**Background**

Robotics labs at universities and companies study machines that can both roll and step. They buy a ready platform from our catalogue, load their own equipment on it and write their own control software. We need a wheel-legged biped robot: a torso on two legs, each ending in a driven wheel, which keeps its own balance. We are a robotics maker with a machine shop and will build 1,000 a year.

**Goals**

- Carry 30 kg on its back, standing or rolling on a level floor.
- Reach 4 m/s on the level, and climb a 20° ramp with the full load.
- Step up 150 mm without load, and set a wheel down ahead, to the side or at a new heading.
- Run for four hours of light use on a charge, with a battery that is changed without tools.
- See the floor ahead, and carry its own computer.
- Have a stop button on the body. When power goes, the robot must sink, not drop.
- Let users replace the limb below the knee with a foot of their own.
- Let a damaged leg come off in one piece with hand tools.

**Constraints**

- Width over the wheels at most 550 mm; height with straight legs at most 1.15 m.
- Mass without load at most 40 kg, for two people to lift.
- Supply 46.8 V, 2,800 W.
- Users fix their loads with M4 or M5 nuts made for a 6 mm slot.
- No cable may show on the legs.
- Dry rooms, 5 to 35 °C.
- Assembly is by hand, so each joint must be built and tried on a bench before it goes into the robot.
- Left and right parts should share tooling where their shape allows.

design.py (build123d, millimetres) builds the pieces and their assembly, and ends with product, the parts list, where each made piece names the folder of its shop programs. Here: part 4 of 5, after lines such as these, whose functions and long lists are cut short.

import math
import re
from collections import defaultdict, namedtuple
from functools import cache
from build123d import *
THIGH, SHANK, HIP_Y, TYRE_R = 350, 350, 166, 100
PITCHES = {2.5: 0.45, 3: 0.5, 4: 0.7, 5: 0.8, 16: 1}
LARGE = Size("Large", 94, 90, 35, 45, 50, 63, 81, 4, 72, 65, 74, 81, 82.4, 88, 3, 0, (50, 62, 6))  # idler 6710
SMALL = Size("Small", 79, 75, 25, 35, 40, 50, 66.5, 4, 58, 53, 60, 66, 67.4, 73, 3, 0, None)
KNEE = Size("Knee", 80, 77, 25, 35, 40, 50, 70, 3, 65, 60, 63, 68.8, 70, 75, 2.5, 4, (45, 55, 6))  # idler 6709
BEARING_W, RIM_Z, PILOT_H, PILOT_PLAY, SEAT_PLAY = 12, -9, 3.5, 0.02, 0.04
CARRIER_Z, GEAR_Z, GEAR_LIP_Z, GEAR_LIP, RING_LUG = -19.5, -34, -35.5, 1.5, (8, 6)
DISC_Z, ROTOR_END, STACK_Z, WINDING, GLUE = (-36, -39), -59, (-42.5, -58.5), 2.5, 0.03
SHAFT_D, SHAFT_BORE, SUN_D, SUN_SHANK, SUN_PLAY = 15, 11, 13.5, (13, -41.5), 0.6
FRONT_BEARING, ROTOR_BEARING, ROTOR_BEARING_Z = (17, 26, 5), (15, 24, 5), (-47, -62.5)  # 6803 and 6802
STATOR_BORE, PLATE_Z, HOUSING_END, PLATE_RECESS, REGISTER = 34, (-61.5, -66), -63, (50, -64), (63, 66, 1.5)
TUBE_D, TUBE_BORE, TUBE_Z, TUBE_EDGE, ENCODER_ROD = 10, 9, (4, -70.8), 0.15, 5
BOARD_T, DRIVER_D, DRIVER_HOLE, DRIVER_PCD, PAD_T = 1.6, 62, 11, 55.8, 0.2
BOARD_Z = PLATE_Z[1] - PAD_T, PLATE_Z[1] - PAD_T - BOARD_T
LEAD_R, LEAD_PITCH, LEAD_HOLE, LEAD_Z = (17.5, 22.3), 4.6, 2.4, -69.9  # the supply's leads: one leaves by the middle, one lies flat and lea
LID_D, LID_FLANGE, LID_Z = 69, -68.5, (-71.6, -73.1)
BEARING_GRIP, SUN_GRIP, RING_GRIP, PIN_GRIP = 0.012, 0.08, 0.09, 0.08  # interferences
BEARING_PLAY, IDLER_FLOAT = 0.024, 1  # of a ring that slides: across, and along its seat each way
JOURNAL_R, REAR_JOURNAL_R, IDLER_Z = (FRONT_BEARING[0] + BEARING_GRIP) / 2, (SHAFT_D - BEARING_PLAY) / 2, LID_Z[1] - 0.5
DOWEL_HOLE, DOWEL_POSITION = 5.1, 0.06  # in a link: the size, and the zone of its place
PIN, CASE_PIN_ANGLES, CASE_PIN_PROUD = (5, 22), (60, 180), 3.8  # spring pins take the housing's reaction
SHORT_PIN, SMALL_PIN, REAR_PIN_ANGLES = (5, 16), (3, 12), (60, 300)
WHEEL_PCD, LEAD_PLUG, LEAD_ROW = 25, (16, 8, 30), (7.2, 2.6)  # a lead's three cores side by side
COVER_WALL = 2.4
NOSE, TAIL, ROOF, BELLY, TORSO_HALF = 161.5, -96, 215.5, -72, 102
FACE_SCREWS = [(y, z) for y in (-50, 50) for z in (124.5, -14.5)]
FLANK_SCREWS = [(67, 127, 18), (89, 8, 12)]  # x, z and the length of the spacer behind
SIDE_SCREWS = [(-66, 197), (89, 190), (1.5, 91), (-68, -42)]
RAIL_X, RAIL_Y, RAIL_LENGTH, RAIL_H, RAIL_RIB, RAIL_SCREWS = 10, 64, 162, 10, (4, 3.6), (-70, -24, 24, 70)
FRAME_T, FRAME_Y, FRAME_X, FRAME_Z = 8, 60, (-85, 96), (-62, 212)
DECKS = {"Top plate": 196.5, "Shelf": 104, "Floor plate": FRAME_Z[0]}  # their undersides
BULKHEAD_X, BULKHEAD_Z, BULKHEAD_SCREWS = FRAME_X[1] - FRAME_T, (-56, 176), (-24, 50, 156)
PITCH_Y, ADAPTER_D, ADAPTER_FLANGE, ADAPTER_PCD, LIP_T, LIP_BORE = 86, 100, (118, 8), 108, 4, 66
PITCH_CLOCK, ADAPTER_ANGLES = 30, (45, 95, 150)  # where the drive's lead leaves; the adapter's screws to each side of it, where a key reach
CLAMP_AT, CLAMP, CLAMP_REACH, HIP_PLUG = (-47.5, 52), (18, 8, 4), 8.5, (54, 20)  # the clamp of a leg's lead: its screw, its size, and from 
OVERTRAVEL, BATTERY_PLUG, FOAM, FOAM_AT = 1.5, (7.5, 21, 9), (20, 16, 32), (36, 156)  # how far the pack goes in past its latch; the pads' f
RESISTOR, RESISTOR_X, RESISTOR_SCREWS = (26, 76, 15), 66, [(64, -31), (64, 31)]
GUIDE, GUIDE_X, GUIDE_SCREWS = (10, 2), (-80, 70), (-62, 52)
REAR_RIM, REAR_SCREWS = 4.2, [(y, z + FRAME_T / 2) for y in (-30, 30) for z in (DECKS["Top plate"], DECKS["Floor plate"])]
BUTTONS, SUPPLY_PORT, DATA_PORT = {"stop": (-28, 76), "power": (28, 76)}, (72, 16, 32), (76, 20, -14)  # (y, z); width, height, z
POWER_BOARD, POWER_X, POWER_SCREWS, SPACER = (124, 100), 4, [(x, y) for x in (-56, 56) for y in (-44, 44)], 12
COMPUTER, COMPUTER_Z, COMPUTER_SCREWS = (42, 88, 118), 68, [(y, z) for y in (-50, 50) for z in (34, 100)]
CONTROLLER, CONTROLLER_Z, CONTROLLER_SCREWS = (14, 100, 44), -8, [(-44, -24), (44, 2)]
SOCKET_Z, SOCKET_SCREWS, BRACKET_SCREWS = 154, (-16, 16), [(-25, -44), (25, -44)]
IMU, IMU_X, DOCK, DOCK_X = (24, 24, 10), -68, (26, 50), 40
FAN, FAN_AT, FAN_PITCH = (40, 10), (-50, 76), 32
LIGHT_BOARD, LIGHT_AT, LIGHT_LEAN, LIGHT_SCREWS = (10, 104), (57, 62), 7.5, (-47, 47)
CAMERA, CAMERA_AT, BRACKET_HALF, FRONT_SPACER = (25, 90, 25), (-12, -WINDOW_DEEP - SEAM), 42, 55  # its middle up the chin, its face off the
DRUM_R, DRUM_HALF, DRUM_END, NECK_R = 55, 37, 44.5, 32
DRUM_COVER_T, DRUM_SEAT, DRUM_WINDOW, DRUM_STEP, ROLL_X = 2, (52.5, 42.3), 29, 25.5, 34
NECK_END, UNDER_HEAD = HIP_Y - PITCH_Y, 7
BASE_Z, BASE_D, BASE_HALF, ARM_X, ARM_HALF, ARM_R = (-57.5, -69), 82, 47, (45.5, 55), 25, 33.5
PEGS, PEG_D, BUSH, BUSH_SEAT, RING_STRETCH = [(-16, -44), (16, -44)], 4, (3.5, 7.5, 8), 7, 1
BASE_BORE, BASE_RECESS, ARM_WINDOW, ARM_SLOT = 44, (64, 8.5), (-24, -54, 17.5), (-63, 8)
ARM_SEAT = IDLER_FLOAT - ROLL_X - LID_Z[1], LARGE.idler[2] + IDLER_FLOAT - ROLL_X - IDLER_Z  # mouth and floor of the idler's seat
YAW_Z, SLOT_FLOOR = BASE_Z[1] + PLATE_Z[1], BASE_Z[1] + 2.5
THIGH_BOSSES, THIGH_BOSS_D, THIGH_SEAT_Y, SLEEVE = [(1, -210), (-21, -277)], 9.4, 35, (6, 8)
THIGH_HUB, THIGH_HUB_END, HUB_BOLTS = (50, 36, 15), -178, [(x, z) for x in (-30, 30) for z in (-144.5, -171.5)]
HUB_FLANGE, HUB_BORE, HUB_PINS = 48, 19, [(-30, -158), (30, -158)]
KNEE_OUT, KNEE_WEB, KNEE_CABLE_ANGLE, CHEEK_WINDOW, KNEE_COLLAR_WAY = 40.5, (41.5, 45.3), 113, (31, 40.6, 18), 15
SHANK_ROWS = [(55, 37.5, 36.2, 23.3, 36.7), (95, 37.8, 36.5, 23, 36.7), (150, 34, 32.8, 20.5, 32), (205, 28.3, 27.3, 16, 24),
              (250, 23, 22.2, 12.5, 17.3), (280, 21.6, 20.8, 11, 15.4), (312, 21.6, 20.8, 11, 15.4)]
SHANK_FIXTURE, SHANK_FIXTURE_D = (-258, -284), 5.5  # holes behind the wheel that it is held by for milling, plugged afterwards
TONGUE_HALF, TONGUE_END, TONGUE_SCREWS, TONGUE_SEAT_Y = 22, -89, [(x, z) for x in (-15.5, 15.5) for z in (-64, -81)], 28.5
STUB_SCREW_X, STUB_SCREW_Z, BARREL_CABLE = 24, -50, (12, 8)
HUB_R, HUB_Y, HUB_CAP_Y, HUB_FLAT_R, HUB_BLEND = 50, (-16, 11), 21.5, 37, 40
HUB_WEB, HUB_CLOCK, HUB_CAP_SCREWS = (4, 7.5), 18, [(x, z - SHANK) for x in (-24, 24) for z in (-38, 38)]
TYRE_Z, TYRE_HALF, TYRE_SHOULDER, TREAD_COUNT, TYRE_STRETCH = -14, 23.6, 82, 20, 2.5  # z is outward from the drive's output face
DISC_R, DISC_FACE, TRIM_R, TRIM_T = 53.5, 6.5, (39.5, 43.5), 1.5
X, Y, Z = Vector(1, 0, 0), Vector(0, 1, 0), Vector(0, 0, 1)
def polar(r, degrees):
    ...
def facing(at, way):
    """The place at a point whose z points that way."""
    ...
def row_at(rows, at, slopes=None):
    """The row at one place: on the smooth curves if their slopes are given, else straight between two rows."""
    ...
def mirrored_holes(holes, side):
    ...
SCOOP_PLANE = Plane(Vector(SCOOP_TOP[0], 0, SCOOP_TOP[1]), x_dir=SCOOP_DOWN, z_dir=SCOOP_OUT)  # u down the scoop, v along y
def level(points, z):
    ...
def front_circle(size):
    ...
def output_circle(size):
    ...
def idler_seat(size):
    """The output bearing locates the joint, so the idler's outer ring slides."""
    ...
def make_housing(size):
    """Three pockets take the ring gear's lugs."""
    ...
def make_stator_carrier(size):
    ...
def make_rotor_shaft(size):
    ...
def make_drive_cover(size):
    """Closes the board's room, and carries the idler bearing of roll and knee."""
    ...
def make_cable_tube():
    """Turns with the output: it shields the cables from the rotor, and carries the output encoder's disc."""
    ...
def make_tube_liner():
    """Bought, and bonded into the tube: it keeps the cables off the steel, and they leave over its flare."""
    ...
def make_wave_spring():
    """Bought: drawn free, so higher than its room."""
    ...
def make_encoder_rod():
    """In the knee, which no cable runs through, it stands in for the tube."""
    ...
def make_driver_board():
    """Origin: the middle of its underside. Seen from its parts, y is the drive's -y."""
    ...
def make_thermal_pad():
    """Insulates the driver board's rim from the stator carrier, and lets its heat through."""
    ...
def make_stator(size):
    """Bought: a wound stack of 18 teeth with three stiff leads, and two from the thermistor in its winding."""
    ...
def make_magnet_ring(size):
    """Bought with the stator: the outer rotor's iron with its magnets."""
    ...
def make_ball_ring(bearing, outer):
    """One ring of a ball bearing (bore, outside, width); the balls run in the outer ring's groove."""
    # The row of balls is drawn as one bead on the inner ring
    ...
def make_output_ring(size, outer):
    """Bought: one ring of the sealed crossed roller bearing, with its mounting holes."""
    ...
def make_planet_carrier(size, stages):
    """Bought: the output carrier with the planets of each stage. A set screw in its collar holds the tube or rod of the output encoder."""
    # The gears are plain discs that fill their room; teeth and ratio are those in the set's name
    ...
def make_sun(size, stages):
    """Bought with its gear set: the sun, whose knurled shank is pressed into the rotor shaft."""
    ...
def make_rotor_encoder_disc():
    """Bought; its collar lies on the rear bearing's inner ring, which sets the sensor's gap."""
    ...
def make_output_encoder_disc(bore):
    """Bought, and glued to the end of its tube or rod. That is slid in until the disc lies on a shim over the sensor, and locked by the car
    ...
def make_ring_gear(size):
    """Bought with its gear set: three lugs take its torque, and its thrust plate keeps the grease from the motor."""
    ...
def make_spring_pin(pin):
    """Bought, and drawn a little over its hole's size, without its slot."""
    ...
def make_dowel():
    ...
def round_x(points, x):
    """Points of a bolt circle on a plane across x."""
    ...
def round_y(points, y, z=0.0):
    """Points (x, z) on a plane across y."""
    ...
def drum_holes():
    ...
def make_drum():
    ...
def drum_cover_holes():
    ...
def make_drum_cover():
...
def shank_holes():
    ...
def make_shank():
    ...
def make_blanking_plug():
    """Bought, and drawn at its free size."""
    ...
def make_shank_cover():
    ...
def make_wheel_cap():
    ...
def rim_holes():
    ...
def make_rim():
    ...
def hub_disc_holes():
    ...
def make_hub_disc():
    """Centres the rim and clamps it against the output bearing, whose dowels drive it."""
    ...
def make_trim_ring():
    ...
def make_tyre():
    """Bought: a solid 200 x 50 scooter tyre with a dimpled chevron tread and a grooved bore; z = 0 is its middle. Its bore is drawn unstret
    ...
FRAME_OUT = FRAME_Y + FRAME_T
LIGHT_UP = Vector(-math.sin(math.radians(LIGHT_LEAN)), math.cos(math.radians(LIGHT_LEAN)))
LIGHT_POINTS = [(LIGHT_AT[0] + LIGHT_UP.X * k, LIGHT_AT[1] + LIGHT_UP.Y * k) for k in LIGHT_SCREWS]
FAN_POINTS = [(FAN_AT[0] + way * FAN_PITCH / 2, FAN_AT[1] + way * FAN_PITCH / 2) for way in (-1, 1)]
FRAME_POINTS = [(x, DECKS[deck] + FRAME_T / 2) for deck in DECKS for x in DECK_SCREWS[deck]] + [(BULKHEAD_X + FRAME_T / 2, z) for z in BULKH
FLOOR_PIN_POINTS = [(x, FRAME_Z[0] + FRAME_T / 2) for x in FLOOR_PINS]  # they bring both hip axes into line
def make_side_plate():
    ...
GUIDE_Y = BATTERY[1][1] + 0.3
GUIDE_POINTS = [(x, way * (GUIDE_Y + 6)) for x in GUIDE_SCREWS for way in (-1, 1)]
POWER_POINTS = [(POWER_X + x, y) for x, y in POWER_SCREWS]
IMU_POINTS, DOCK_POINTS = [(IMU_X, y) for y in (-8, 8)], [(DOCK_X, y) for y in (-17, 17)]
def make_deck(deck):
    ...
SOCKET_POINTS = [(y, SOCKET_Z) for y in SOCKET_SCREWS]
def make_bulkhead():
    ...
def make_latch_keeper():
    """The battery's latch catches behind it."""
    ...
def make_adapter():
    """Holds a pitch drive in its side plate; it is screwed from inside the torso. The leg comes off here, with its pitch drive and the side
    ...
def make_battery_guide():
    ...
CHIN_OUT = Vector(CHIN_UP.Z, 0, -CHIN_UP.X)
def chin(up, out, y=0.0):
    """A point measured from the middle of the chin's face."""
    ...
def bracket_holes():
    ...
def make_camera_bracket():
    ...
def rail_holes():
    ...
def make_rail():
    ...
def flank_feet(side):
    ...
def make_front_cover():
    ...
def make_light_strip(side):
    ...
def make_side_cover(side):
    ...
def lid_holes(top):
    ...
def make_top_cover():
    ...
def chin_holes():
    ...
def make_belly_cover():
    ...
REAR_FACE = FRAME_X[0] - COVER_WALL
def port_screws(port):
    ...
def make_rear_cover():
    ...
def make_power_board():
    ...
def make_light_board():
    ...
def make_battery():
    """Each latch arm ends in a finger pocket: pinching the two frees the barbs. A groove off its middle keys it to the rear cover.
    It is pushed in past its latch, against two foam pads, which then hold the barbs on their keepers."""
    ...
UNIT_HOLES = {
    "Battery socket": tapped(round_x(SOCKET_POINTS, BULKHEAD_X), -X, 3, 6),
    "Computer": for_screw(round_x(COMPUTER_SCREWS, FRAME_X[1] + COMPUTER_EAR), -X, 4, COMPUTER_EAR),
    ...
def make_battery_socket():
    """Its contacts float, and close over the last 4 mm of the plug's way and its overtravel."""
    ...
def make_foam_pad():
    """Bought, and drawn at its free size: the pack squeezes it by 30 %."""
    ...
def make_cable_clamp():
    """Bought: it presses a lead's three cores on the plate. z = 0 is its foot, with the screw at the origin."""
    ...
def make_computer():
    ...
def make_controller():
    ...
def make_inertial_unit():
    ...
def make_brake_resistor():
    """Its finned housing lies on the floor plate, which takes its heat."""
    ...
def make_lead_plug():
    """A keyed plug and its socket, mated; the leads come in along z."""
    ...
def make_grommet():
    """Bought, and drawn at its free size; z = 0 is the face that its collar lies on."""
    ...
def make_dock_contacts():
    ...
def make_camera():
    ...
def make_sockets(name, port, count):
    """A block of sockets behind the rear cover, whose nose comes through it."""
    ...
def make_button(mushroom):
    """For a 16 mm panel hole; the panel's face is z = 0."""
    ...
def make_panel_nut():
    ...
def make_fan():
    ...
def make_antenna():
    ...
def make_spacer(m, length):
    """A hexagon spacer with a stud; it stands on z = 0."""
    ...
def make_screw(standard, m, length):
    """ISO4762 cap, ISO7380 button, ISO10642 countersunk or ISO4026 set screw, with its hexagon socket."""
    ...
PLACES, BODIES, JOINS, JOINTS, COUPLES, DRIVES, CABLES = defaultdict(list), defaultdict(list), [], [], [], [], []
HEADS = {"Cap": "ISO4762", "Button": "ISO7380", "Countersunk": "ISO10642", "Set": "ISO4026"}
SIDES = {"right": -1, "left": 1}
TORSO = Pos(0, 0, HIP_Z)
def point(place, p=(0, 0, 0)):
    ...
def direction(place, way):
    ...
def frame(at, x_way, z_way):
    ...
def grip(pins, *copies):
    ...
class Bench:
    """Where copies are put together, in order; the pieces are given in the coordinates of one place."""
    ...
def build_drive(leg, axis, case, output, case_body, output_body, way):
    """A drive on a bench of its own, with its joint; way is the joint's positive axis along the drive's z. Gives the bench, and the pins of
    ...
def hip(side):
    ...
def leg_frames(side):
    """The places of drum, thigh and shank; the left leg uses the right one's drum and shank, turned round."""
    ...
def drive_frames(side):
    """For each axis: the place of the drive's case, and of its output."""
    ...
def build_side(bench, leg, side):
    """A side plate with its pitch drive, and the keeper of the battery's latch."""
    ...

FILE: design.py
def build_frame(line):
    floor = Bench(TORSO, "torso", "floor")
    deck = floor.fit("Floor plate", place=Pos(0, 0, DECKS["Floor plate"]))
    floor.fit("Grommet", Z, 12, Pos(DOCK_X, 0, DECKS["Floor plate"] + FRAME_T), join=(deck, "press"))
    floor.fit("Inertial unit", Z, 15)
    floor.screw("Cap", 3, 12, level(IMU_POINTS, FRAME_Z[0]), Z)
    floor.fit("Dock contacts", -Z, 15)
    floor.screw("Cap", 3, 12, level(DOCK_POINTS, FRAME_Z[0] + FRAME_T), -Z)
    floor.fit("Brake resistor", Z, 20)
    floor.screw("Cap", 3, 8, level(RESISTOR_SCREWS, FRAME_Z[0] + FRAME_T + 2.5), -Z)
    pins = [floor.pins(SMALL_PIN, round_y(FLOOR_PIN_POINTS, side * FRAME_Y), -side * Y, SMALL_PIN[1] / 2, [deck]) for side in SIDES.values()]

    shelf, under = Bench(TORSO, "torso", "shelf"), DECKS["Shelf"]
    shelf.fit("Shelf", place=Pos(0, 0, under))
    for side in SIDES.values():
        shelf.fit("Battery guide", Z, 15, Pos(sum(GUIDE_X) / 2, side * GUIDE_Y, under + FRAME_T) * Rot(0, 0, 90 - 90 * side))
    shelf.screw("Button", 3, 8, level(GUIDE_POINTS, under + FRAME_T + GUIDE[1]), -Z)
    shelf.spacers(3, SPACER, level(POWER_POINTS, under), -Z)
    shelf.fit("Power board", -Z, 15, Pos(POWER_X, 0, under - SPACER) * Rot(180, 0, 0))
    shelf.screw("Button", 3, 8, level(POWER_POINTS, under - SPACER - BOARD_T), Z)

    camera = Bench(TORSO, "torso", "camera")
    camera.fit("Camera bracket")
    camera.fit("Depth camera", CHIN_OUT, 30)
    camera.screw("Cap", 3, 8, bracket_holes()["camera"])

    wall = Bench(TORSO, "torso", "bulkhead")
    bulkhead = wall.fit("Bulkhead", place=Pos(BULKHEAD_X, 0, 0))
    for piece, points in (("Motion controller", CONTROLLER_SCREWS), ("Battery socket", SOCKET_POINTS)):
        wall.fit(piece, -X, 20)
        wall.screw("Cap", 3, 12, round_x(points, FRAME_X[1]), -X)
    for side in SIDES.values():
        wall.fit("Foam pad", -X, 25, Pos(BULKHEAD_X, side * FOAM_AT[0], FOAM_AT[1]), join=(bulkhead, "glue"))
    wall.fit("Computer", X, 20)
    wall.screw("Cap", 4, 10, UNIT_HOLES["Computer"])
    wall.take(camera, X, 60)
    wall.screw("Cap", 3, 12, round_x(BRACKET_SCREWS, BULKHEAD_X), X)
    wall.spacers(2.5, FRONT_SPACER, round_x(FACE_SCREWS, FRAME_X[1]), X)

    build_side(line, "right", -1)
    for group, points in ((floor, FRAME_POINTS[6:9]), (shelf, FRAME_POINTS[3:6]), (wall, FRAME_POINTS[9:]), (None, FRAME_POINTS[:3])):
        line.take(group, Y, 130) if group else line.fit("Top plate", Z, 30, Pos(0, 0, DECKS["Top plate"]))
        line.screw("Cap", 4, 16, round_y(points, -FRAME_OUT), Y)
    line.take(build_side(Bench(TORSO, "torso", "left side"), "left", 1), Y, 90)
    line.screw("Cap", 4, 16, round_y(FRAME_POINTS, FRAME_OUT), -Y)
    for k, pair in enumerate(pins, 1):
        grip(pair, f"Side plate-{k}")

    for side in SIDES.values():
        out = side * Y
        line.fit("Fan", out, 15, frame((FAN_AT[0], side * FRAME_OUT, FAN_AT[1]), X, out))
        line.screw("Cap", 3, 16, round_y(FAN_POINTS, side * (FRAME_OUT + FAN[1])), -out)
        line.spacers(3, SPACER, round_y(LIGHT_POINTS, side * FRAME_OUT), out)
        line.fit("Light board", out, 10, frame((LIGHT_AT[0], side * (FRAME_OUT + SPACER), LIGHT_AT[1]), Vector(LIGHT_UP.X, 0, LIGHT_UP.Y).cross(out), out))
        line.screw("Button", 3, 8, round_y(LIGHT_POINTS, side * (FRAME_OUT + SPACER + BOARD_T)), -out)
        for x, z, length in FLANK_SCREWS:
            line.spacers(3, length, [(x, side * FRAME_OUT, z)], out)


def build_covers(line):
    face = Bench(TORSO, "torso", "face")
    front = face.fit("Front cover")
    for leg, side in SIDES.items():
        face.fit(f"{leg.capitalize()} light strip", -side * Y, 15, join=(front, "glue"))
    line.take(face, X, 130)
    line.screw("Cap", 2.5, 10, round_x(FACE_SCREWS, FRAME_X[1] + FRONT_SPACER + 4), -X)

    roof = Bench(TORSO, "torso", "roof")
    top = roof.fit("Top cover")
    for y in (-22, 22):
        roof.fit("Antenna", -Z, 10, Pos(-24, y, ROOF - COVER_WALL), join=(top, "glue"))
    line.take(roof, Z, 20)
    line.screw("Countersunk", 3, 16, lid_holes(True))
    for leg, side in SIDES.items():
        out = side * Y
        line.screw("Cap", 3, 8, [Vector(p) + out * 1.8 for p in flank_feet(side)], -out)
        line.fit(f"{leg.capitalize()} side cover", out, 60)
        line.screw("Cap", 3, 8, round_y(SIDE_SCREWS, side * (FRAME_OUT + 1.8)), -out)
        rail = line.at(TORSO * Pos(RAIL_X, side * RAIL_Y, FRAME_Z[1] + RAIL_RIB[1]) * Rot(0, 0, 90 - 90 * side))
        rail.fit("Rail", Z, 15)
        rail.screw("Cap", 4, 12, rail_holes()["top"])
    line.fit("Belly cover", -Z, 85)
    line.screw("Countersunk", 3, 16, lid_holes(False))
    line.screw("Countersunk", 3, 8, chin_holes())


def build_rear(line):
    """It is closed last: the legs' plugs lie behind it."""
    rear = Bench(TORSO, "torso", "rear panel")
    rear.fit("Rear cover")
    for name, (y, z) in BUTTONS.items():
        rear.fit(f"{name.capitalize()} button", -X, 30, facing((REAR_FACE, y, z), -X))
        rear.fit("Panel nut", X, 28, facing((FRAME_X[0], y, z), X))
    for piece, port in (("Supply sockets", SUPPLY_PORT), ("Data sockets", DATA_PORT)):
        rear.fit(piece, X, 10)
        rear.screw("Button", 3, 8, round_x(port_screws(port), REAR_FACE), X)
    line.take(rear, -X, 40)
    line.screw("Button", 3, 8, round_x(REAR_SCREWS, REAR_FACE), X)
    battery = line.fit("Battery", -X, 185)
    JOINS.extend([battery, f"Latch keeper-{k}", "snap"] for k in (1, 2))


def build_hip(line, leg, side):
    frames, (drum_place, _, _) = drive_frames(side), leg_frames(side)
    drum, yoke = line.at(drum_place, f"{leg} drum"), line.at(hip(side), f"{leg} yoke")
    casting = drum.fit("Roll drum", -Y, 30)
    drum.screw("Cap", 4, 25, round_y(output_circle(LARGE), NECK_END - UNDER_HEAD), Y)
    roll, pins = build_drive(leg, "roll", *frames["roll"], drum.body, yoke.body, side)
    drum.take(roll, -X, 90)
    grip(pins, casting)
    drum.screw("Cap", 4, 25, round_x(front_circle(LARGE), ROLL_X + LIP_T), -X)
    clamp = line.at(TORSO * frame((CLAMP_AT[0], side * FRAME_Y, CLAMP_AT[1]), -X, -side * Y))
    clamp.fit("Cable clamp", Z, 10)
    clamp.screw("Cap", 3, 12, [(0, 0, CLAMP[2])], -Z)
    line.fit("Lead plug", (-1, -0.3 * side, 0), 55, plug_place("torso", side))
    drum.fit("Drum cover", -Y, 60)
    drum.screw("Countersunk", 2.5, 6, [h._replace(at=h.at + h.way * 0.1) for h in drum_cover_holes()])
    for turn in (0, 180):
        end = drum.at(drum_place * Rot(0, turn, 0))
        end.fit("End ring", X, 15)
        end.screw("Countersunk", 2.5, 6, end_ring_holes())

    arms = [yoke.fit("Driven arm", X, 20)]
    yoke.screw("Cap", 4, 25, arm_holes(True)["drive"])
    yaw, _ = build_drive(leg, "yaw", *frames["yaw"], yoke.body, f"{leg} thigh", -side)
    base = yaw.at(hip(side)).fit("Yoke base", Z, 15)
    yaw.at(hip(side)).screw("Cap", 3, 16, yoke_base_holes()["top"])
    yaw.at(hip(side)).fit("Yaw lid", Z, 15, join=(base, "press"))
    yoke.take(yaw, -Z, 30)
    yoke.pins(SHORT_PIN, [h.at for h in arm_holes(True)["base pins"]], -X, 0, (arms[0], base))
    yoke.screw("Cap", 5, 12, arm_holes(True)["base"])
    rear = yoke.at(hip(side) * Rot(0, 0, 180))
    arms.append(rear.fit("Idler arm", X, 15))
    rear.screw("Cap", 5, 12, arm_holes(False)["base"])
    yoke.fit("Lead plug", -X, 15, plug_place("yoke", side))
    shells = []
    for bench, arm, hand in zip((yoke, rear), arms, ("Right", "Left")[::-side]):
        bushes = [bench.fit("Bush", X, 10, facing(p, -X), join=(arm, "press")) for p in round_x(PEGS, ARM_X[1])]
        shells.append(bench.fit(f"{hand} yoke shell", X, 70))
        JOINS.extend([shells[-1], bush, "press"] for bush in bushes)
        bench.screw("Countersunk", 3, 16, yoke_shell_holes(1 if hand == "Right" else -1, 0), room=6)
    band = yoke.fit("Red ring", -Z, 25)
    JOINS.extend([band, shell, "clamp"] for shell in shells)


def build_leg(line, leg, side):
    frames, (_, turned_thigh, shank_place) = drive_frames(side), leg_frames(side)
    thigh, hub, shank = line.at(hip(side), f"{leg} thigh"), line.at(turned_thigh, f"{leg} thigh"), line.at(shank_place, f"{leg} shank")
    block = thigh.fit("Thigh hub", -Z, 15)
    thigh.screw("Cap", 4, 25, thigh_hub_holes()["drive"])
    hub_pins, inner_pins = (hub.pins(SHORT_PIN, round_y(HUB_PINS, -way * THIGH_HUB[2]), way * Y, SHORT_PIN[1] / 2, [block]) for way in (1, -1))
    halves = [hub.at(hip(side)).fit(f"{leg.capitalize()} outer thigh", side * Y, 60)]
    hub.screw("Cap", 5, 40, thigh_hub_holes()["bolts"])
    knee, _ = build_drive(leg, "knee", *frames["knee"], shank.body, thigh.body, side)
    hub.take(knee, Y, 100)
    grip(hub_pins, halves[0])
    thigh.screw("Cap", 4, 20, mirrored_holes(thigh_holes(False)["drive"], side))
    sleeves = [thigh.copy("Locating sleeve", facing((x, -SLEEVE[1] / 2, z), Y)) for x, z in THIGH_BOSSES]
    hub.step(sleeves, Y, 10)
    grip(sleeves, halves[0])
    seam_pins = thigh.pins(SMALL_PIN, round_y(SEAM_POINTS, 0), side * Y, SMALL_PIN[1] / 2, halves, 50)
    thigh.fit("Lead plug", -side * Y, 45, plug_place("thigh", side))
    halves.append(thigh.fit(f"{leg.capitalize()} inner thigh", -side * Y, 45))
    grip(inner_pins + seam_pins, halves[1])
    thigh.screw("Cap", 4, 45, mirrored_holes(thigh_holes(True)["bolts"], -side))
    thigh.screw("Countersunk", 3, 25, mirrored_holes(thigh_holes(True)["top"], -side))
    thigh.screw("Countersunk", 3, 16, thigh_back_screw())
    thigh.fit("Scoop", (1, 0, 0.45), 50, SCOOP_PLANE.location)
    thigh.at(hip(side) * SCOOP_PLANE.location).screw("Countersunk", 2.5, 6, scoop_holes())
    for turn in (0, 180):
        cap, flank_ = thigh.at(hip(side) * Pos(0, 0, -THIGH) * Rot(0, 0, turn)), shank.at(shank_place * Rot(0, 0, turn))
        cap.fit("Knee cap", Y, 10)
        cap.screw("Countersunk", 2.5, 6, knee_cap_holes())
        flank_.fit("Knee flank", Y, 30)
        flank_.screw("Countersunk", 2.5, 10, flank_holes())
    shank.screw("Countersunk", 2.5, 6, barrel_holes()["fixture"])

    lower, _ = build_drive(leg, "wheel", *frames["wheel"], shank.body, f"{leg} tyre", side)
    limb = lower.at(shank_place)
    casting = limb.fit("Shank", Y, 30)
    limb.screw("Cap", 3, 12, shank_holes()["drive"])
    for z in SHANK_FIXTURE:
        limb.fit("Blanking plug", -Y, 10, facing((0, 0.3 - row_at(SHANK_ROWS, -z)[4], z), -Y), join=(casting, "press"))
    shank.take(lower, -Z, 40)
    shank.screw("Cap", 5, 16, shank_holes()["tongue"])
    shank.fit("Lead plug", Y, 35, plug_place("shank", side))
    shank.fit("Shank cover", Y, 25)
    shank.screw("Cap", 3, 8, [h.at + Y * 1.8 for h in shank_holes()["cover"]], -Y)
    shank.fit("Wheel cap", Y, 15)
    shank.screw("Cap", 3, 8, round_y(HUB_CAP_SCREWS, HUB_Y[1] + 1.4), -Y)

    wheel, disc_ = (Bench(frames["wheel"][1], f"{leg} tyre", f"{leg} {name}") for name in ("rim and tyre", "hub disc"))
    rim = wheel.fit("Rim")
    wheel.fit("Tyre", Z, 50, Pos(0, 0, TYRE_Z) * Rot(90 - 90 * side, 0, 0), join=(rim, "press"))
    middle = disc_.fit("Hub disc")
    disc_.fit("Trim ring", Z, 5, Pos(0, 0, DISC_FACE - 1), join=(middle, "glue"))
    axle = line.at(wheel.place, wheel.body)
    axle.take(wheel, Z, 50)
    axle.take(disc_, Z, 15)
    axle.screw("Cap", 4, 12, hub_disc_holes())


def build_robot():
    line = Bench(TORSO, "torso")
    build_frame(line)
    build_covers(line)
    for leg, side in SIDES.items():
        build_hip(line, leg, side)
        build_leg(line, leg, side)
    build_rear(line)
    return line.steps


# ---------------------------------------------------------------- wiring
LEG_CORES = {"red rubber": (LEAD_ROW[1], LEAD_PITCH / 2), "blue rubber": (2, 0), "black rubber": (LEAD_ROW[1], -LEAD_PITCH / 2)}  # supply, bus pair, return: diameter, and place in the row
BEND, MIDDLE_LEAD, SIDE_LEAD = 7.9, (LEAD_R[0], 0, BOARD_Z[1]), (LEAD_R[1], 0, LEAD_Z)
COIL_START, COIL_END, COIL_R, COIL_Z, CAP_WAY_Y = 45, 860, (17.6, 9.5), -75.6, 46.1  # the flat spirals that take up the turning of roll and knee; the knee's lead under its cap
YAW_COIL, YAW_COIL_Z = ((70, 17.8), (866, 25)), -187  # (angle, radius) at both ends of the spiral under the thigh's hub
LOOP_Y, LOOP = 3.6, [(0, 56), (44, 56), (44, -33), (-44, -33), (-44, 24)]  # (x, z) of the free loop between the pitch drives, over which the lead's twist spreads
RETURN_Y, RETURN_Z, CLAMP_X = 10.5, (-31, -11.5), CLAMP_AT[0] - CLAMP_REACH  # the way from the pitch drive's board to the plug


def plug_place(link, side):
    """Where a link's plug lies: behind the rear cover, in the idler arm's window, in the thigh and under the shank's cover."""
    at, wide, along = {"torso": ((CLAMP_X, side * HIP_PLUG[0], HIP_PLUG[1]), X, Z), "yoke": ((-sum(ARM_X) / 2, 0, sum(ARM_WINDOW[:2]) / 2), Y, -Z),
                       "thigh": ((-27, 0, -215), Y, -Z), "shank": ((0, BARREL_CABLE[1], -160), X, -Z)}[link]
    return frame(at, wide, along)


def stretch(body, place, corners, radius, row=Vector(), shift=0):
    """The points of a cable that is tied to one body, with round bends at its corners. A lead's core is shifted along its row, which turns with the bends."""
    corners = [Vector(p) for p in corners]
    ways = [(b - a).normalized() for a, b in zip(corners, corners[1:])]
    marks = [(corners[0] + row * shift, ways[0])]
    for p, before, after in zip(corners[1:], ways, ways[1:]):
        hinge, angle = before.cross(after).normalized(), before.get_angle(after)
        back = (radius + abs(row.dot(hinge.cross(before))) * LEAD_PITCH / 2) * math.tan(math.radians(angle) / 2)
        marks.append((p - before * back + row * shift, before))
        row = row.rotate(Axis((0, 0, 0), hinge), angle)
        marks.append((p + after * back + row * shift, after))
    marks.append((corners[-1] + row * shift, ways[-1]))
    return [[body, point(place, p), direction(place, way)] for k, (p, way) in enumerate(marks) if k == 0 or (p - marks[k - 1][0]).length > 0.8]


def spiral(first, last, z, hand=1):
    """Points and directions of a flat spiral from one (angle, radius) to another."""
    count, rate = round((last[0] - first[0]) / 60), (last[1] - first[1]) / math.radians(last[0] - first[0])
    steps = [row_at([(0, *first), (count, *last)], k)[1:] for k in range(count + 1)]
    return [(Vector(*polar(r, hand * a), z), Vector(polar(rate, hand * a)) + Vector(polar(r, hand * (a + 90)))) for a, r in steps]


def coil(case, output, place, hand, onward, shift):
    """From a board's middle lead, wound like a clock spring, each core at its own height. Half a turn then climbs out of it, to the first of the onward corners."""
    x, y, way_out = point(place.inverse(), onward[0])
    level_, r = hand * shift, BEND + LEAD_PITCH / 2
    end = math.degrees(math.atan2(hand * y, x) - math.acos(r / math.hypot(x, y)))
    end += 360 * round((COIL_END - end) / 360)
    marks = [(Vector(MIDDLE_LEAD) - Y * shift, Vector(0, hand * 0.5, -0.87)), *spiral((COIL_START + 2.5 * level_, COIL_R[0]), (end - 180, COIL_R[1]), COIL_Z - 1.05 * level_, hand)]
    climb = (way_out - marks[-1][0].Z) / 20
    marks.append((Vector(*polar((r + COIL_R[1]) / 2 + 0.6 * level_ + 0.3, hand * (end - 90)), (COIL_Z + way_out) / 2 - 0.8 * level_), Vector(*polar(1, hand * end), climb)))
    leaving = Vector(*polar(r, hand * end), way_out)
    return ([[case if k < len(marks) / 2 else output, point(place, p), direction(place, way)] for k, (p, way) in enumerate(marks)]
            + stretch(output, Location(), [point(place, leaving), *onward], BEND, Vector(direction(place, polar(1, hand * end))), level_))


def leg_runs(leg, side, shift):
    """The marks of one of a leg's three cores: from each drive's board to the plug before it, and to the plug after it."""
    frames, (drum_place, _, shank_place) = drive_frames(side), leg_frames(side)
    pitch, roll, yaw, knee, wheel = (case for case, _ in frames.values())
    drum, yoke, thigh, shank = (f"{leg} {link}" for link in ("drum", "yoke", "thigh", "shank"))
    tied = lambda body, place, corners, sideways: stretch(body, place, corners, BEND, Vector(sideways), shift)
    into, out_of = ({link: point(plug_place(link, side), (0, 0, way * LEAD_PLUG[2] / 2)) for link in ("torso", "yoke", "thigh", "shank")} for way in (-1, 1))
    sided = lambda corners: [(x, side * y, z) for x, y, z in corners]
    ray = lambda r, y: (polar(r, PITCH_CLOCK)[0], y, polar(r, PITCH_CLOCK)[1])
    (r, _, z), arm_x, board_y, plate_y, (low, high) = MIDDLE_LEAD, into["yoke"][0], PITCH_Y + LEAD_Z, FRAME_Y - LEAD_ROW[1] / 2, RETURN_Z
    roll_x, yaw_z, knee_y, flute_r = ROLL_X + LEAD_Z, YAW_Z - LEAD_Z, KNEE.longer - KNEE_OUT - LEAD_Z, KNEE.od / 2 - 1
    trunk = [ray(LEAD_R[1], board_y), ray(50, board_y), (43, board_y, 44), (27, board_y, 62), (27, board_y, 84)]
    to_plug = [ray(r, PITCH_Y + z), ray(r, LOOP_Y), ray(29, LOOP_Y), ray(40, RETURN_Y), ray(53, RETURN_Y), (57, RETURN_Y, 15), (39, RETURN_Y, low),
               (CLAMP_X, RETURN_Y, low), (CLAMP_X, RETURN_Y, high), (CLAMP_X, HIP_PLUG[0], high)]
    crest, foot = CLAMP_AT[1] + CLAMP[1] / 2 + BEND + 0.5, CLAMP_AT[1] - CLAMP[1] / 2
    loop = [(0, 25, 0), (0, LOOP_Y, 0), *round_y(LOOP, LOOP_Y), (CLAMP_X, LOOP_Y, 42), (CLAMP_X, LOOP_Y, crest), (CLAMP_X, plate_y, crest), (CLAMP_X, plate_y, foot - 3), (CLAMP_X, HIP_PLUG[0], foot - 10.5)]
    wound = spiral(*YAW_COIL, YAW_COIL_Z + shift)
    under_hub = (tied(thigh, hip(side), [(0, 0, YAW_Z + 8), (0, 0, YAW_Z - 12), (-5, 0, THIGH_HUB_END + 8), *level([(-5, 0), (13.2, 0), (13.2, 8)], YAW_COIL_Z)], X)
                 + [[thigh, point(hip(side), p), direction(hip(side), way)] for p, way in wound[:-1]]
                 + tied(thigh, hip(side), [(*polar(*YAW_COIL[1][::-1]), YAW_COIL_Z), (*into["thigh"][:2], YAW_COIL_Z), into["thigh"]], Z))
    cheek = hip(side) * Pos(0, 0, -THIGH) * Rot(0, -KNEE_CABLE_ANGLE, 0)
    from_knee = [*(point(cheek, (u, -side * y, 0)) for u, y in ((20, CAP_WAY_Y), (32.5, CAP_WAY_Y), (47, 31))),
                 *(point(hip(side), (-31, -side * y, depth)) for y, depth in ((22, -288), (0, -266), (0, -256)))]
    return [tied("torso", TORSO, sided(trunk), direction(pitch, -Y)),
            tied("torso", TORSO, [*sided(to_plug), into["torso"]], direction(pitch, -Y)),
            (tied(drum, drum_place, [(roll_x, LEAD_R[1], 0), (roll_x, LARGE.od / 2, 0), (-22, LARGE.od / 2, 0), (0, 62, 0), (0, NECK_END + 10, 0)], -Z)
             + tied("torso", TORSO, [*sided(loop), out_of["torso"]], side * X)),
            coil(drum, yoke, roll, -side, [point(hip(side), p) for p in ((arm_x, 0, -17), into["yoke"])], shift),
            tied(yoke, hip(side), [(-LEAD_R[1], 0, yaw_z), (arm_x, 0, yaw_z), out_of["yoke"]], -Y),
            tied(yoke, yaw, [MIDDLE_LEAD, (r, 0, z - BEND), (0, 0, z - BEND), (0, 0, z + 6)], -Y) + under_hub,
            (coil(shank, thigh, knee * Pos(0, 0, -KNEE.longer), -side, from_knee, shift) + tied(thigh, hip(side), [Vector(out_of["thigh"]) - Z * 2, out_of["thigh"]], Y)),
            tied(shank, shank_place, [(0, knee_y, -LEAD_R[1]), (0, knee_y, -flute_r), (0, BARREL_CABLE[1], -flute_r), into["shank"]], X),
            tied(shank, wheel, [SIDE_LEAD, (33, 0, LEAD_Z), (40, 0, LEAD_Z - 1.4), (42, 0, LEAD_Z - 1.4)], -Y)
            + tied(shank, shank_place, [(0, BARREL_CABLE[1] + 1.3, -283), out_of["shank"]], X)]


def torso_runs():
    """(diameter, corners) of the cables inside the torso."""
    under, rear, front, wall = DECKS["Shelf"] - SPACER - 5, POWER_X - POWER_BOARD[0] / 2 + 4, POWER_X + POWER_BOARD[0] / 2 - 11, FRAME_X[1]
    sockets, controller, lens = FRAME_X[0] + 20, BULKHEAD_X - CONTROLLER[0], chin(CAMERA_AT[0], CAMERA_AT[1] - CAMERA[0] / 2)
    runs = [(5, [(84, 0, SOCKET_Z - 9), (84, 0, under), (front, 0, under)]),  # battery
            (3, [(sockets, 0, SUPPLY_PORT[2]), (rear, 0, SUPPLY_PORT[2]), (rear, 0, under)]),  # charge inlet and outlets
            (3, [(DOCK_X, 0, FRAME_Z[0]), (DOCK_X, 0, 62), (32, 33, 62), (32, 33, under)]),  # dock
            (3, [(front, -20, under), (wall, -20, under)]),  # computer's supply
            (3, [(front, 30, under), (front, 30, 0), (controller, 30, 0)]),  # motion controller's supply and both buses
            (3.5, [(wall, -12, 32), (80, -12, 32), (80, -12, CONTROLLER_Z + CONTROLLER[2] / 2)]),  # EtherCAT
            (3, [(lens.X, CAMERA[1] / 2, lens.Z), (lens.X, 55.5, lens.Z), (lens.X - 8, 55.5, 20), (lens.X - 8, COMPUTER[1] / 2, 20)]),  # camera
            (2, [(IMU_X + IMU[0] / 2, -7, -49), (48, -7, -49), (48, -7, -20), (controller, -7, -20)]),  # inertial unit
            (4, [(RESISTOR_X, -18, FRAME_Z[0] + FRAME_T + RESISTOR[2]), (RESISTOR_X, -18, 56), (-24, -34, 56), (-24, -34, under)]),  # brake resistor and its thermal switch
            (3.5, [(sockets, 7, DATA_PORT[2]), (-52, 7, DATA_PORT[2]), (-52, 7, -40), (52, 7, -40), (52, 7, 48), (wall, 7, 48)])]  # data sockets
    for side in SIDES.values():
        y, z = BUTTONS["stop" if side < 0 else "power"]
        runs += [(2, [(REAR_FACE + 26, y, z), (rear, y, z), (rear, y, under)]),
                 (1.6, [(FAN_AT[0] + FAN[0] / 2, side * 73, 80), (18, side * 73, 80), (18, side * 46, 80), (18, side * 46, under)]),
                 (1.6, [(LIGHT_AT[0], side * (FRAME_OUT + SPACER), LIGHT_AT[1]), (LIGHT_AT[0], side * 73, LIGHT_AT[1]), (34, side * 73, 76), (34, side * 46, 76), (34, side * 46, under)]),
                 (1.2, [(-4, side * 22, ROOF - COVER_WALL - 1), (10, side * 22, 209), (104, side * 22, 209), (104, side * 22, COMPUTER_Z + COMPUTER[2] / 2)])]
    return runs


def wire_up():
    for leg, side in SIDES.items():
        for finish, (d, shift) in LEG_CORES.items():
            CABLES.extend({"d": d, "finish": finish, "through": run} for run in leg_runs(leg, side, shift))
    CABLES.extend({"d": d, "finish": "black rubber", "through": stretch("torso", TORSO, corners, 3.15 * d)} for d, corners in torso_runs())


# ---------------------------------------------------------------- materials, finishes and bought parts
ALUMINIUM, HARD_ALUMINIUM, EXTRUDED, CAST_ALUMINIUM, PLASTIC = "aluminium 6061-T6", "aluminium 7075-T6", "aluminium 6063-T6", "aluminium A380", "PC-ABS"
BARE, GREY_PAINT, DARK_PAINT, BLACK_PAINT, RED = "aluminium", "#505052 paint", "#2e2e30 paint", "#1e1e20 paint", "#d8322c paint"
GREY, LIGHT_GREY, CHARCOAL = "#505052 plastic", "#727274 plastic", "#2e2e30 plastic"
# Motors, gear sets and output bearings are ordered to these sizes, which are not those of a catalogue
MOTORS = {LARGE: "frameless outrunner motor 81 x 16 with thermistor, 48 V 600 W, 2.7 N m rated, 8.2 N m peak", SMALL: "frameless outrunner motor 66 x 16 with thermistor, 48 V 450 W, 1.4 N m rated, 3.8 N m peak",
          KNEE: "frameless outrunner motor 69 x 20 with thermistor, 48 V 800 W, 2 N m rated, 5.2 N m peak"}
GEAR_SETS = {"Large": "planetary reducer set 72 mm, two stages, 20:1, knurled sun, ring with lugs", "Small": "planetary reducer set 58 mm, case-hardened, module 0.4, two stages, 25:1, knurled sun, ring with lugs",
             "Knee": "planetary reducer set 65 mm, case-hardened, module 0.6, stages 17/100 and 24/100, 35.56:1, knurled sun, ring with lugs",
             "Wheel": "planetary reducer set 72 mm, one stage, 6:1, knurled sun, ring with lugs"}

OUTPUT_BEARINGS = {size: f"sealed crossed roller bearing {size.pilot} x {size.bearing} x {BEARING_W} with mounting holes" for size in (LARGE, SMALL, KNEE)}


def thread(male, d, start, end):
    return {"male": male, "d": d, "pitch": PITCHES[d], "from": [round(v, 3) for v in start], "to": [round(v, 3) for v in end]}


BUTTON_THREAD = [thread(True, 16, (0, 0, 0), (0, 0, -12))]


def threads_of(holes):
    holes = sum(holes.values(), []) if isinstance(holes, dict) else holes
    return {"threads": [thread(False, h.d, h.at, h.at + h.way * h.depth) for h in holes if h.tap]} if holes else {}


def made(folder, material, finish, holes=()):
    return {"folder": folder, "material": material, "finish": finish, **threads_of(holes)}


def bought(name, grams, finish="steel", holes=(), **more):
    return {"bought": name, "grams": grams, "finish": finish, **threads_of(holes), **more}


def spacer_entry(m, length):
    return bought(f"hexagon spacer M{m} x {length}, male and female", round(length / 6), "brass", threads=[thread(True, m, (0, 0, 0), (0, 0, -6)), thread(False, m, (0, 0, length), (0, 0, length - 8.5))])


def close_bands():
    """Every seat, by a point on its skin, with its band round the size as drawn."""
    bands = defaultdict(lambda: {"general": "ISO 2768-mK", "features": []})

    def hold(piece, band, *points, place=Location()):
        bands[piece]["features"] += [{"at": point(place, p), "size": band, "ra": 0.8 if band[-1] == "6" else 1.6} for p in points]

    def locate(piece, holes):
        bands[piece]["features"] += [{"at": point(Location(), h.at + h.way * 2), "d": h.d, "position": DOWEL_POSITION} for h in holes if h.d == DOWEL_HOLE]

    bearing_seat, pilot = (ROTOR_BEARING[1] - BEARING_GRIP) / 2, lambda size: size.pilot / 2 - PILOT_PLAY
    for size in (LARGE, SMALL, KNEE):
        housing, place = ("Knee barrel", KNEE_DRIVE) if size is KNEE else (f"{size.name} housing", Location())
        shaft, carrier, back = f"{size.name} rotor shaft", f"{size.name} stator carrier", Pos(0, 0, -size.longer)
        front, rear = (z + ROTOR_BEARING[2] / 2 for z in ROTOR_BEARING_Z)
        hold(housing, "JS7", (0, size.ring / 2, GEAR_Z + 8), place=place)
        hold(housing, "H7", (0, size.bearing / 2 + PILOT_PLAY, RIM_Z - 1.5), (0, size.bore / 2, STACK_Z[1]), place=place)
        hold(shaft, "js6", (JOURNAL_R, 0, front), (REAR_JOURNAL_R, 0, rear - size.longer))
        hold(shaft, "JS7", (SUN_SHANK[0] / 2, 0, DISC_Z[1]))
        hold(shaft, "h7", (size.gap / 2 - GLUE, 0, DISC_Z[1] + 0.8))
        hold(carrier, "JS6", ((FRONT_BEARING[1] + BEARING_PLAY) / 2, 0, front), (bearing_seat, 0, rear - size.longer))
        hold(carrier, "h7", (0, STATOR_BORE / 2 - GLUE, STACK_Z[1] + 4), (0, size.bore / 2 - PILOT_PLAY, HOUSING_END + 0.5), (0, REGISTER[1] / 2 - PILOT_PLAY, PLATE_Z[1] - 0.5), place=back)
        if size.idler:
            hold(f"{size.name} drive cover", "js6", (0, (size.idler[0] + BEARING_GRIP) / 2, IDLER_Z - size.idler[2] / 2))
            hold(f"{size.name} drive cover", "H7", (0, REGISTER[1] / 2, LID_FLANGE))
    hold("Large housing", "h7", (0, LARGE.od / 2, GEAR_Z))
    hold("Leg adapter", "H7", (0, LARGE.bearing / 2 + PILOT_PLAY, -4), (0, LARGE.od / 2 + SEAT_PLAY, -15))
    hold("Roll drum", "H7", (ROLL_X - 2.5, 0, LARGE.bearing / 2 + PILOT_PLAY), (-DRUM_HALF, 0, LARGE.od / 2 + SEAT_PLAY))
    hold("Roll drum", "h7", (0, NECK_END + 1.5, pilot(LARGE)))
    hold("Driven arm", "h7", (ROLL_X - 1.5, pilot(LARGE), 0))
    hold("Idler arm", "JS7", (sum(ARM_SEAT) / 2, idler_seat(LARGE) / 2, 0))
    hold("Yoke base", "H7", (0, REGISTER[1] / 2, BASE_Z[1] + 1))
    hold("Thigh hub", "h7", (0, pilot(SMALL), YAW_Z + 1.5))
    hold("Shank", "H7", (LARGE.od / 2 + SEAT_PLAY, -6, -SHANK))
    hold("Hub disc", "h7", (pilot(LARGE), 0, 1))
    for piece, holes in (("Roll drum", drum_holes()["neck"]), ("Driven arm", arm_holes(True)["drive pins"]), ("Thigh hub", thigh_hub_holes()["drive pins"]), ("Rim", rim_holes())):
        locate(piece, holes)
    bands["Knee barrel"]["features"] += [{"at": [way * TONGUE_HALF, 0, TONGUE_END + 12], "place": 0.02} for way in (-1, 1)]
    for leg, side in SIDES.items():
        hold(f"{leg.capitalize()} inner thigh", "JS7", (idler_seat(KNEE) / 2, -side * (KNEE_IDLER_Y + 3), -THIGH))
        hold(f"{leg.capitalize()} outer thigh", "h7", (pilot(KNEE), side * (KNEE_OUT - 1.5), -THIGH))
        locate(f"{leg.capitalize()} outer thigh", mirrored_holes(thigh_holes(False)["inside"], side))
    return dict(bands)


def both(**angles):
    return {f"{leg} {axis}": angle for axis, angle in angles.items() for leg in SIDES}


if __name__ == "__main__":
    order = build_robot()
    wire_up()
    shapes = {
        "Side plate": make_side_plate(),
        "Top plate": make_deck("Top plate"),
        "Shelf": make_deck("Shelf"),
        "Floor plate": make_deck("Floor plate"),
        "Bulkhead": make_bulkhead(),
        "Latch keeper": make_latch_keeper(),
        "Leg adapter": make_adapter(),
        "Battery guide": make_battery_guide(),
        "Camera bracket": make_camera_bracket(),
        "Rail": make_rail(),
        "Front cover": make_front_cover(),
        "Right side cover": make_side_cover(-1),
        "Right light strip": make_light_strip(-1),
        "Left side cover": make_side_cover(1),
        "Left light strip": make_light_strip(1),
        "Top cover": make_top_cover(),
        "Belly cover": make_belly_cover(),
        "Rear cover": make_rear_cover(),
        "Power board": make_power_board(),
        "Light board": make_light_board(),
        "Driver board": make_driver_board(),
        "Large housing": make_housing(LARGE),
        "Large stator carrier": make_stator_carrier(LARGE),
        "Large rotor shaft": make_rotor_shaft(LARGE),
        "Large drive cover": make_drive_cover(LARGE),
        "Small housing": make_housing(SMALL),
        "Small stator carrier": make_stator_carrier(SMALL),
        "Small rotor shaft": make_rotor_shaft(SMALL),
        "Knee stator carrier": make_stator_carrier(KNEE),
        "Knee rotor shaft": make_rotor_shaft(KNEE),
        "Knee drive cover": make_drive_cover(KNEE),
        "Thermal pad": make_thermal_pad(),
        "Cable tube": make_cable_tube(),
        "Encoder rod": make_encoder_rod(),
        "Roll drum": make_drum(),
        "Drum cover": make_drum_cover(),
        "End ring": make_end_ring(),
        "Yoke base": make_yoke_base(),
        "Yaw lid": make_yaw_lid(),
        "Driven arm": make_yoke_arm(True),
        "Idler arm": make_yoke_arm(False),
        "Right yoke shell": make_yoke_shell(1),
        "Left yoke shell": make_yoke_shell(-1),
        "Red ring": make_red_ring(),
        "Thigh hub": make_thigh_hub(),
        "Right outer thigh": make_thigh(False, -1),
        "Right inner thigh": make_thigh(True, 1),
        "Left outer thigh": make_thigh(False, 1),
        "Left inner thigh": make_thigh(True, -1),
        "Scoop": make_scoop(),
        "Knee cap": make_knee_cap(),
        "Knee barrel": make_knee_barrel(),
        "Knee flank": make_knee_flank(),
        "Shank": make_shank(),
        "Shank cover": make_shank_cover(),
        "Wheel cap": make_wheel_cap(),
        "Rim": make_rim(),
        "Hub disc": make_hub_disc(),
        "Trim ring": make_trim_ring(),
        "Large stator": make_stator(LARGE),
        "Large magnet ring": make_magnet_ring(LARGE),
        "Small stator": make_stator(SMALL),
        "Small magnet ring": make_magnet_ring(SMALL),
        "Knee stator": make_stator(KNEE),
        "Knee magnet ring": make_magnet_ring(KNEE),
        "Large sun": make_sun(LARGE, 2),
        "Large ring gear": make_ring_gear(LARGE),
        "Large planet carrier": make_planet_carrier(LARGE, 2),
        "Small sun": make_sun(SMALL, 2),
        "Small ring gear": make_ring_gear(SMALL),
        "Small planet carrier": make_planet_carrier(SMALL, 2),
        "Knee sun": make_sun(KNEE, 2),
        "Knee ring gear": make_ring_gear(KNEE),
        "Knee planet carrier": make_planet_carrier(KNEE, 2),
        "Wheel sun": make_sun(LARGE, 1),
        "Wheel ring gear": make_ring_gear(LARGE),
        "Wheel planet carrier": make_planet_carrier(LARGE, 1),
        "Large output bearing outer ring": make_output_ring(LARGE, True),
        "Large output bearing inner ring": make_output_ring(LARGE, False),
        "Small output bearing outer ring": make_output_ring(SMALL, True),
        "Small output bearing inner ring": make_output_ring(SMALL, False),
        "Knee output bearing outer ring": make_output_ring(KNEE, True),
        "Knee output bearing inner ring": make_output_ring(KNEE, False),
        "Rotor bearing outer ring": make_ball_ring(ROTOR_BEARING, True),
        "Rotor bearing inner ring": make_ball_ring(ROTOR_BEARING, False),
        "Front rotor bearing outer ring": make_ball_ring(FRONT_BEARING, True),
        "Front rotor bearing inner ring": make_ball_ring(FRONT_BEARING, False),
        "Wave spring": make_wave_spring(),
        "Large idler outer ring": make_ball_ring(LARGE.idler, True),
        "Large idler inner ring": make_ball_ring(LARGE.idler, False),
        "Knee idler outer ring": make_ball_ring(KNEE.idler, True),
        "Knee idler inner ring": make_ball_ring(KNEE.idler, False),
        "Rotor encoder disc": make_rotor_encoder_disc(),
        "Output encoder disc": make_output_encoder_disc(TUBE_D),
        "Knee encoder disc": make_output_encoder_disc(ENCODER_ROD),
        "Locating sleeve": make_sleeve(),
        "Dowel 5x22": make_dowel(),
        "Spring pin 5x22": make_spring_pin(PIN),
        "Spring pin 5x16": make_spring_pin(SHORT_PIN),
        "Spring pin 3x12": make_spring_pin(SMALL_PIN),
        "Grommet": make_grommet(),
        "Bush": make_bush(),
        "Blanking plug": make_blanking_plug(),
        "Lead plug": make_lead_plug(),
        "Tube liner": make_tube_liner(),
        "Cable clamp": make_cable_clamp(),
        "Foam pad": make_foam_pad(),
        "Tyre": make_tyre(),
        "Battery": make_battery(),
        "Battery socket": make_battery_socket(),
        "Computer": make_computer(),
        "Motion controller": make_controller(),
        "Inertial unit": make_inertial_unit(),
        "Dock contacts": make_dock_contacts(),
        "Brake resistor": make_brake_resistor(),
        "Depth camera": make_camera(),
        "Supply sockets": make_sockets("Supply sockets", SUPPLY_PORT, 4),
        "Data sockets": make_sockets("Data sockets", DATA_PORT, 5),
        "Stop button": make_button(True),
        "Power button": make_button(False),
        "Panel nut": make_panel_nut(),
        "Fan": make_fan(),
        "Antenna": make_antenna(),
        "Spacer M3x12": make_spacer(3, 12),
        "Spacer M3x18": make_spacer(3, 18),
        "Spacer M2.5x55": make_spacer(2.5, 55),
    }
    screws = {name: re.fullmatch(r"(\w+) screw M(.+)x(\d+)", name) for name in PLACES if " screw " in name}
    shapes.update({name: make_screw(HEADS[size[1]], float(size[2]), int(size[3])) for name, size in screws.items()})
    assembly = Compound(children=[
        *[place * shapes["Side plate"] for place in PLACES["Side plate"]],  # Side plate
        *[place * shapes["Top plate"] for place in PLACES["Top plate"]],  # Top plate
        *[place * shapes["Shelf"] for place in PLACES["Shelf"]],  # Shelf
        *[place * shapes["Floor plate"] for place in PLACES["Floor plate"]],  # Floor plate
        *[place * shapes["Bulkhead"] for place in PLACES["Bulkhead"]],  # Bulkhead
        *[place * shapes["Latch keeper"] for place in PLACES["Latch keeper"]],  # Latch keeper
        *[place * shapes["Leg adapter"] for place in PLACES["Leg adapter"]],  # Leg adapter
        *[place * shapes["Battery guide"] for place in PLACES["Battery guide"]],  # Battery guide
        *[place * shapes["Camera bracket"] for place in PLACES["Camera bracket"]],  # Camera bracket
        *[place * shapes["Rail"] for place in PLACES["Rail"]],  # Rail
        *[place * shapes["Front cover"] for place in PLACES["Front cover"]],  # Front cover
        *[place * shapes["Right side cover"] for place in PLACES["Right side cover"]],  # Right side cover
        *[place * shapes["Right light strip"] for place in PLACES["Right light strip"]],  # Right light strip
        *[place * shapes["Left side cover"] for place in PLACES["Left side cover"]],  # Left side cover
        *[place * shapes["Left light strip"] for place in PLACES["Left light strip"]],  # Left light strip
        *[place * shapes["Top cover"] for place in PLACES["Top cover"]],  # Top cover
        *[place * shapes["Belly cover"] for place in PLACES["Belly cover"]],  # Belly cover
        *[place * shapes["Rear cover"] for place in PLACES["Rear cover"]],  # Rear cover
        *[place * shapes["Power board"] for place in PLACES["Power board"]],  # Power board
        *[place * shapes["Light board"] for place in PLACES["Light board"]],  # Light board
        *[place * shapes["Driver board"] for place in PLACES["Driver board"]],  # Driver board
        *[place * shapes["Large housing"] for place in PLACES["Large housing"]],  # Large housing
        *[place * shapes["Large stator carrier"] for place in PLACES["Large stator carrier"]],  # Large stator carrier
        *[place * shapes["Large rotor shaft"] for place in PLACES["Large rotor shaft"]],  # Large rotor shaft
        *[place * shapes["Large drive cover"] for place in PLACES["Large drive cover"]],  # Large drive cover
        *[place * shapes["Small housing"] for place in PLACES["Small housing"]],  # Small housing
        *[place * shapes["Small stator carrier"] for place in PLACES["Small stator carrier"]],  # Small stator carrier
        *[place * shapes["Small rotor shaft"] for place in PLACES["Small rotor shaft"]],  # Small rotor shaft
        *[place * shapes["Knee stator carrier"] for place in PLACES["Knee stator carrier"]],  # Knee stator carrier
        *[place * shapes["Knee rotor shaft"] for place in PLACES["Knee rotor shaft"]],  # Knee rotor shaft
        *[place * shapes["Knee drive cover"] for place in PLACES["Knee drive cover"]],  # Knee drive cover
        *[place * shapes["Thermal pad"] for place in PLACES["Thermal pad"]],  # Thermal pad
        *[place * shapes["Cable tube"] for place in PLACES["Cable tube"]],  # Cable tube
        *[place * shapes["Encoder rod"] for place in PLACES["Encoder rod"]],  # Encoder rod
        *[place * shapes["Roll drum"] for place in PLACES["Roll drum"]],  # Roll drum
        *[place * shapes["Drum cover"] for place in PLACES["Drum cover"]],  # Drum cover
        *[place * shapes["End ring"] for place in PLACES["End ring"]],  # End ring
        *[place * shapes["Yoke base"] for place in PLACES["Yoke base"]],  # Yoke base
        *[place * shapes["Yaw lid"] for place in PLACES["Yaw lid"]],  # Yaw lid
        *[place * shapes["Driven arm"] for place in PLACES["Driven arm"]],  # Driven arm
        *[place * shapes["Idler arm"] for place in PLACES["Idler arm"]],  # Idler arm
        *[place * shapes["Right yoke shell"] for place in PLACES["Right yoke shell"]],  # Right yoke shell
        *[place * shapes["Left yoke shell"] for place in PLACES["Left yoke shell"]],  # Left yoke shell
        *[place * shapes["Red ring"] for place in PLACES["Red ring"]],  # Red ring
        *[place * shapes["Thigh hub"] for place in PLACES["Thigh hub"]],  # Thigh hub
        *[place * shapes["Right outer thigh"] for place in PLACES["Right outer thigh"]],  # Right outer thigh
        *[place * shapes["Right inner thigh"] for place in PLACES["Right inner thigh"]],  # Right inner thigh
        *[place * shapes["Left outer thigh"] for place in PLACES["Left outer thigh"]],  # Left outer thigh
        *[place * shapes["Left inner thigh"] for place in PLACES["Left inner thigh"]],  # Left inner thigh
        *[place * shapes["Scoop"] for place in PLACES["Scoop"]],  # Scoop
        *[place * shapes["Knee cap"] for place in PLACES["Knee cap"]],  # Knee cap
        *[place * shapes["Knee barrel"] for place in PLACES["Knee barrel"]],  # Knee barrel
        *[place * shapes["Knee flank"] for place in PLACES["Knee flank"]],  # Knee flank
        *[place * shapes["Shank"] for place in PLACES["Shank"]],  # Shank
        *[place * shapes["Shank cover"] for place in PLACES["Shank cover"]],  # Shank cover
        *[place * shapes["Wheel cap"] for place in PLACES["Wheel cap"]],  # Wheel cap
        *[place * shapes["Rim"] for place in PLACES["Rim"]],  # Rim
        *[place * shapes["Hub disc"] for place in PLACES["Hub disc"]],  # Hub disc
        *[place * shapes["Trim ring"] for place in PLACES["Trim ring"]],  # Trim ring
        *[place * shapes["Large stator"] for place in PLACES["Large stator"]],  # Large stator
        *[place * shapes["Large magnet ring"] for place in PLACES["Large magnet ring"]],  # Large magnet ring
        *[place * shapes["Small stator"] for place in PLACES["Small stator"]],  # Small stator
        *[place * shapes["Small magnet ring"] for place in PLACES["Small magnet ring"]],  # Small magnet ring
        *[place * shapes["Knee stator"] for place in PLACES["Knee stator"]],  # Knee stator
        *[place * shapes["Knee magnet ring"] for place in PLACES["Knee magnet ring"]],  # Knee magnet ring
        *[place * shapes["Large sun"] for place in PLACES["Large sun"]],  # Large sun
        *[place * shapes["Large ring gear"] for place in PLACES["Large ring gear"]],  # Large ring gear
        *[place * shapes["Large planet carrier"] for place in PLACES["Large planet carrier"]],  # Large planet carrier
        *[place * shapes["Small sun"] for place in PLACES["Small sun"]],  # Small sun
        *[place * shapes["Small ring gear"] for place in PLACES["Small ring gear"]],  # Small ring gear
        *[place * shapes["Small planet carrier"] for place in PLACES["Small planet carrier"]],  # Small planet carrier
        *[place * shapes["Knee sun"] for place in PLACES["Knee sun"]],  # Knee sun
        *[place * shapes["Knee ring gear"] for place in PLACES["Knee ring gear"]],  # Knee ring gear
        *[place * shapes["Knee planet carrier"] for place in PLACES["Knee planet carrier"]],  # Knee planet carrier
        *[place * shapes["Wheel sun"] for place in PLACES["Wheel sun"]],  # Wheel sun
        *[place * shapes["Wheel ring gear"] for place in PLACES["Wheel ring gear"]],  # Wheel ring gear
        *[place * shapes["Wheel planet carrier"] for place in PLACES["Wheel planet carrier"]],  # Wheel planet carrier
        *[place * shapes["Large output bearing outer ring"] for place in PLACES["Large output bearing outer ring"]],  # Large output bearing outer ring
        *[place * shapes["Large output bearing inner ring"] for place in PLACES["Large output bearing inner ring"]],  # Large output bearing inner ring
        *[place * shapes["Small output bearing outer ring"] for place in PLACES["Small output bearing outer ring"]],  # Small output bearing outer ring
        *[place * shapes["Small output bearing inner ring"] for place in PLACES["Small output bearing inner ring"]],  # Small output bearing inner ring
        *[place * shapes["Knee output bearing outer ring"] for place in PLACES["Knee output bearing outer ring"]],  # Knee output bearing outer ring
        *[place * shapes["Knee output bearing inner ring"] for place in PLACES["Knee output bearing inner ring"]],  # Knee output bearing inner ring
        *[place * shapes["Rotor bearing outer ring"] for place in PLACES["Rotor bearing outer ring"]],  # Rotor bearing outer ring
        *[place * shapes["Rotor bearing inner ring"] for place in PLACES["Rotor bearing inner ring"]],  # Rotor bearing inner ring
        *[place * shapes["Front rotor bearing outer ring"] for place in PLACES["Front rotor bearing outer ring"]],  # Front rotor bearing outer ring
        *[place * shapes["Front rotor bearing inner ring"] for place in PLACES["Front rotor bearing inner ring"]],  # Front rotor bearing inner ring
        *[place * shapes["Wave spring"] for place in PLACES["Wave spring"]],  # Wave spring
        *[place * shapes["Large idler outer ring"] for place in PLACES["Large idler outer ring"]],  # Large idler outer ring
        *[place * shapes["Large idler inner ring"] for place in PLACES["Large idler inner ring"]],  # Large idler inner ring
        *[place * shapes["Knee idler outer ring"] for place in PLACES["Knee idler outer ring"]],  # Knee idler outer ring
        *[place * shapes["Knee idler inner ring"] for place in PLACES["Knee idler inner ring"]],  # Knee idler inner ring
        *[place * shapes["Rotor encoder disc"] for place in PLACES["Rotor encoder disc"]],  # Rotor encoder disc
        *[place * shapes["Output encoder disc"] for place in PLACES["Output encoder disc"]],  # Output encoder disc
        *[place * shapes["Knee encoder disc"] for place in PLACES["Knee encoder disc"]],  # Knee encoder disc
        *[place * shapes["Locating sleeve"] for place in PLACES["Locating sleeve"]],  # Locating sleeve
        *[place * shapes["Dowel 5x22"] for place in PLACES["Dowel 5x22"]],  # Dowel 5x22
        *[place * shapes["Spring pin 5x22"] for place in PLACES["Spring pin 5x22"]],  # Spring pin 5x22
        *[place * shapes["Spring pin 5x16"] for place in PLACES["Spring pin 5x16"]],  # Spring pin 5x16
        *[place * shapes["Spring pin 3x12"] for place in PLACES["Spring pin 3x12"]],  # Spring pin 3x12
        *[place * shapes["Grommet"] for place in PLACES["Grommet"]],  # Grommet
        *[place * shapes["Bush"] for place in PLACES["Bush"]],  # Bush
        *[place * shapes["Blanking plug"] for place in PLACES["Blanking plug"]],  # Blanking plug
        *[place * shapes["Lead plug"] for place in PLACES["Lead plug"]],  # Lead plug
        *[place * shapes["Tube liner"] for place in PLACES["Tube liner"]],  # Tube liner
        *[place * shapes["Cable clamp"] for place in PLACES["Cable clamp"]],  # Cable clamp
        *[place * shapes["Foam pad"] for place in PLACES["Foam pad"]],  # Foam pad
        *[place * shapes["Tyre"] for place in PLACES["Tyre"]],  # Tyre
        *[place * shapes["Battery"] for place in PLACES["Battery"]],  # Battery
        *[place * shapes["Battery socket"] for place in PLACES["Battery socket"]],  # Battery socket
        *[place * shapes["Computer"] for place in PLACES["Computer"]],  # Computer
        *[place * shapes["Motion controller"] for place in PLACES["Motion controller"]],  # Motion controller
        *[place * shapes["Inertial unit"] for place in PLACES["Inertial unit"]],  # Inertial unit
        *[place * shapes["Dock contacts"] for place in PLACES["Dock contacts"]],  # Dock contacts
        *[place * shapes["Brake resistor"] for place in PLACES["Brake resistor"]],  # Brake resistor
        *[place * shapes["Depth camera"] for place in PLACES["Depth camera"]],  # Depth camera
        *[place * shapes["Supply sockets"] for place in PLACES["Supply sockets"]],  # Supply sockets
        *[place * shapes["Data sockets"] for place in PLACES["Data sockets"]],  # Data sockets
        *[place * shapes["Stop button"] for place in PLACES["Stop button"]],  # Stop button
        *[place * shapes["Power button"] for place in PLACES["Power button"]],  # Power button
        *[place * shapes["Panel nut"] for place in PLACES["Panel nut"]],  # Panel nut
        *[place * shapes["Fan"] for place in PLACES["Fan"]],  # Fan
        *[place * shapes["Antenna"] for place in PLACES["Antenna"]],  # Antenna
        *[place * shapes["Spacer M3x12"] for place in PLACES["Spacer M3x12"]],  # Spacer M3x12
        *[place * shapes["Spacer M3x18"] for place in PLACES["Spacer M3x18"]],  # Spacer M3x18
        *[place * shapes["Spacer M2.5x55"] for place in PLACES["Spacer M2.5x55"]],  # Spacer M2.5x55
        *[place * shapes["Button screw M3x8"] for place in PLACES["Button screw M3x8"]],  # Button screw M3x8
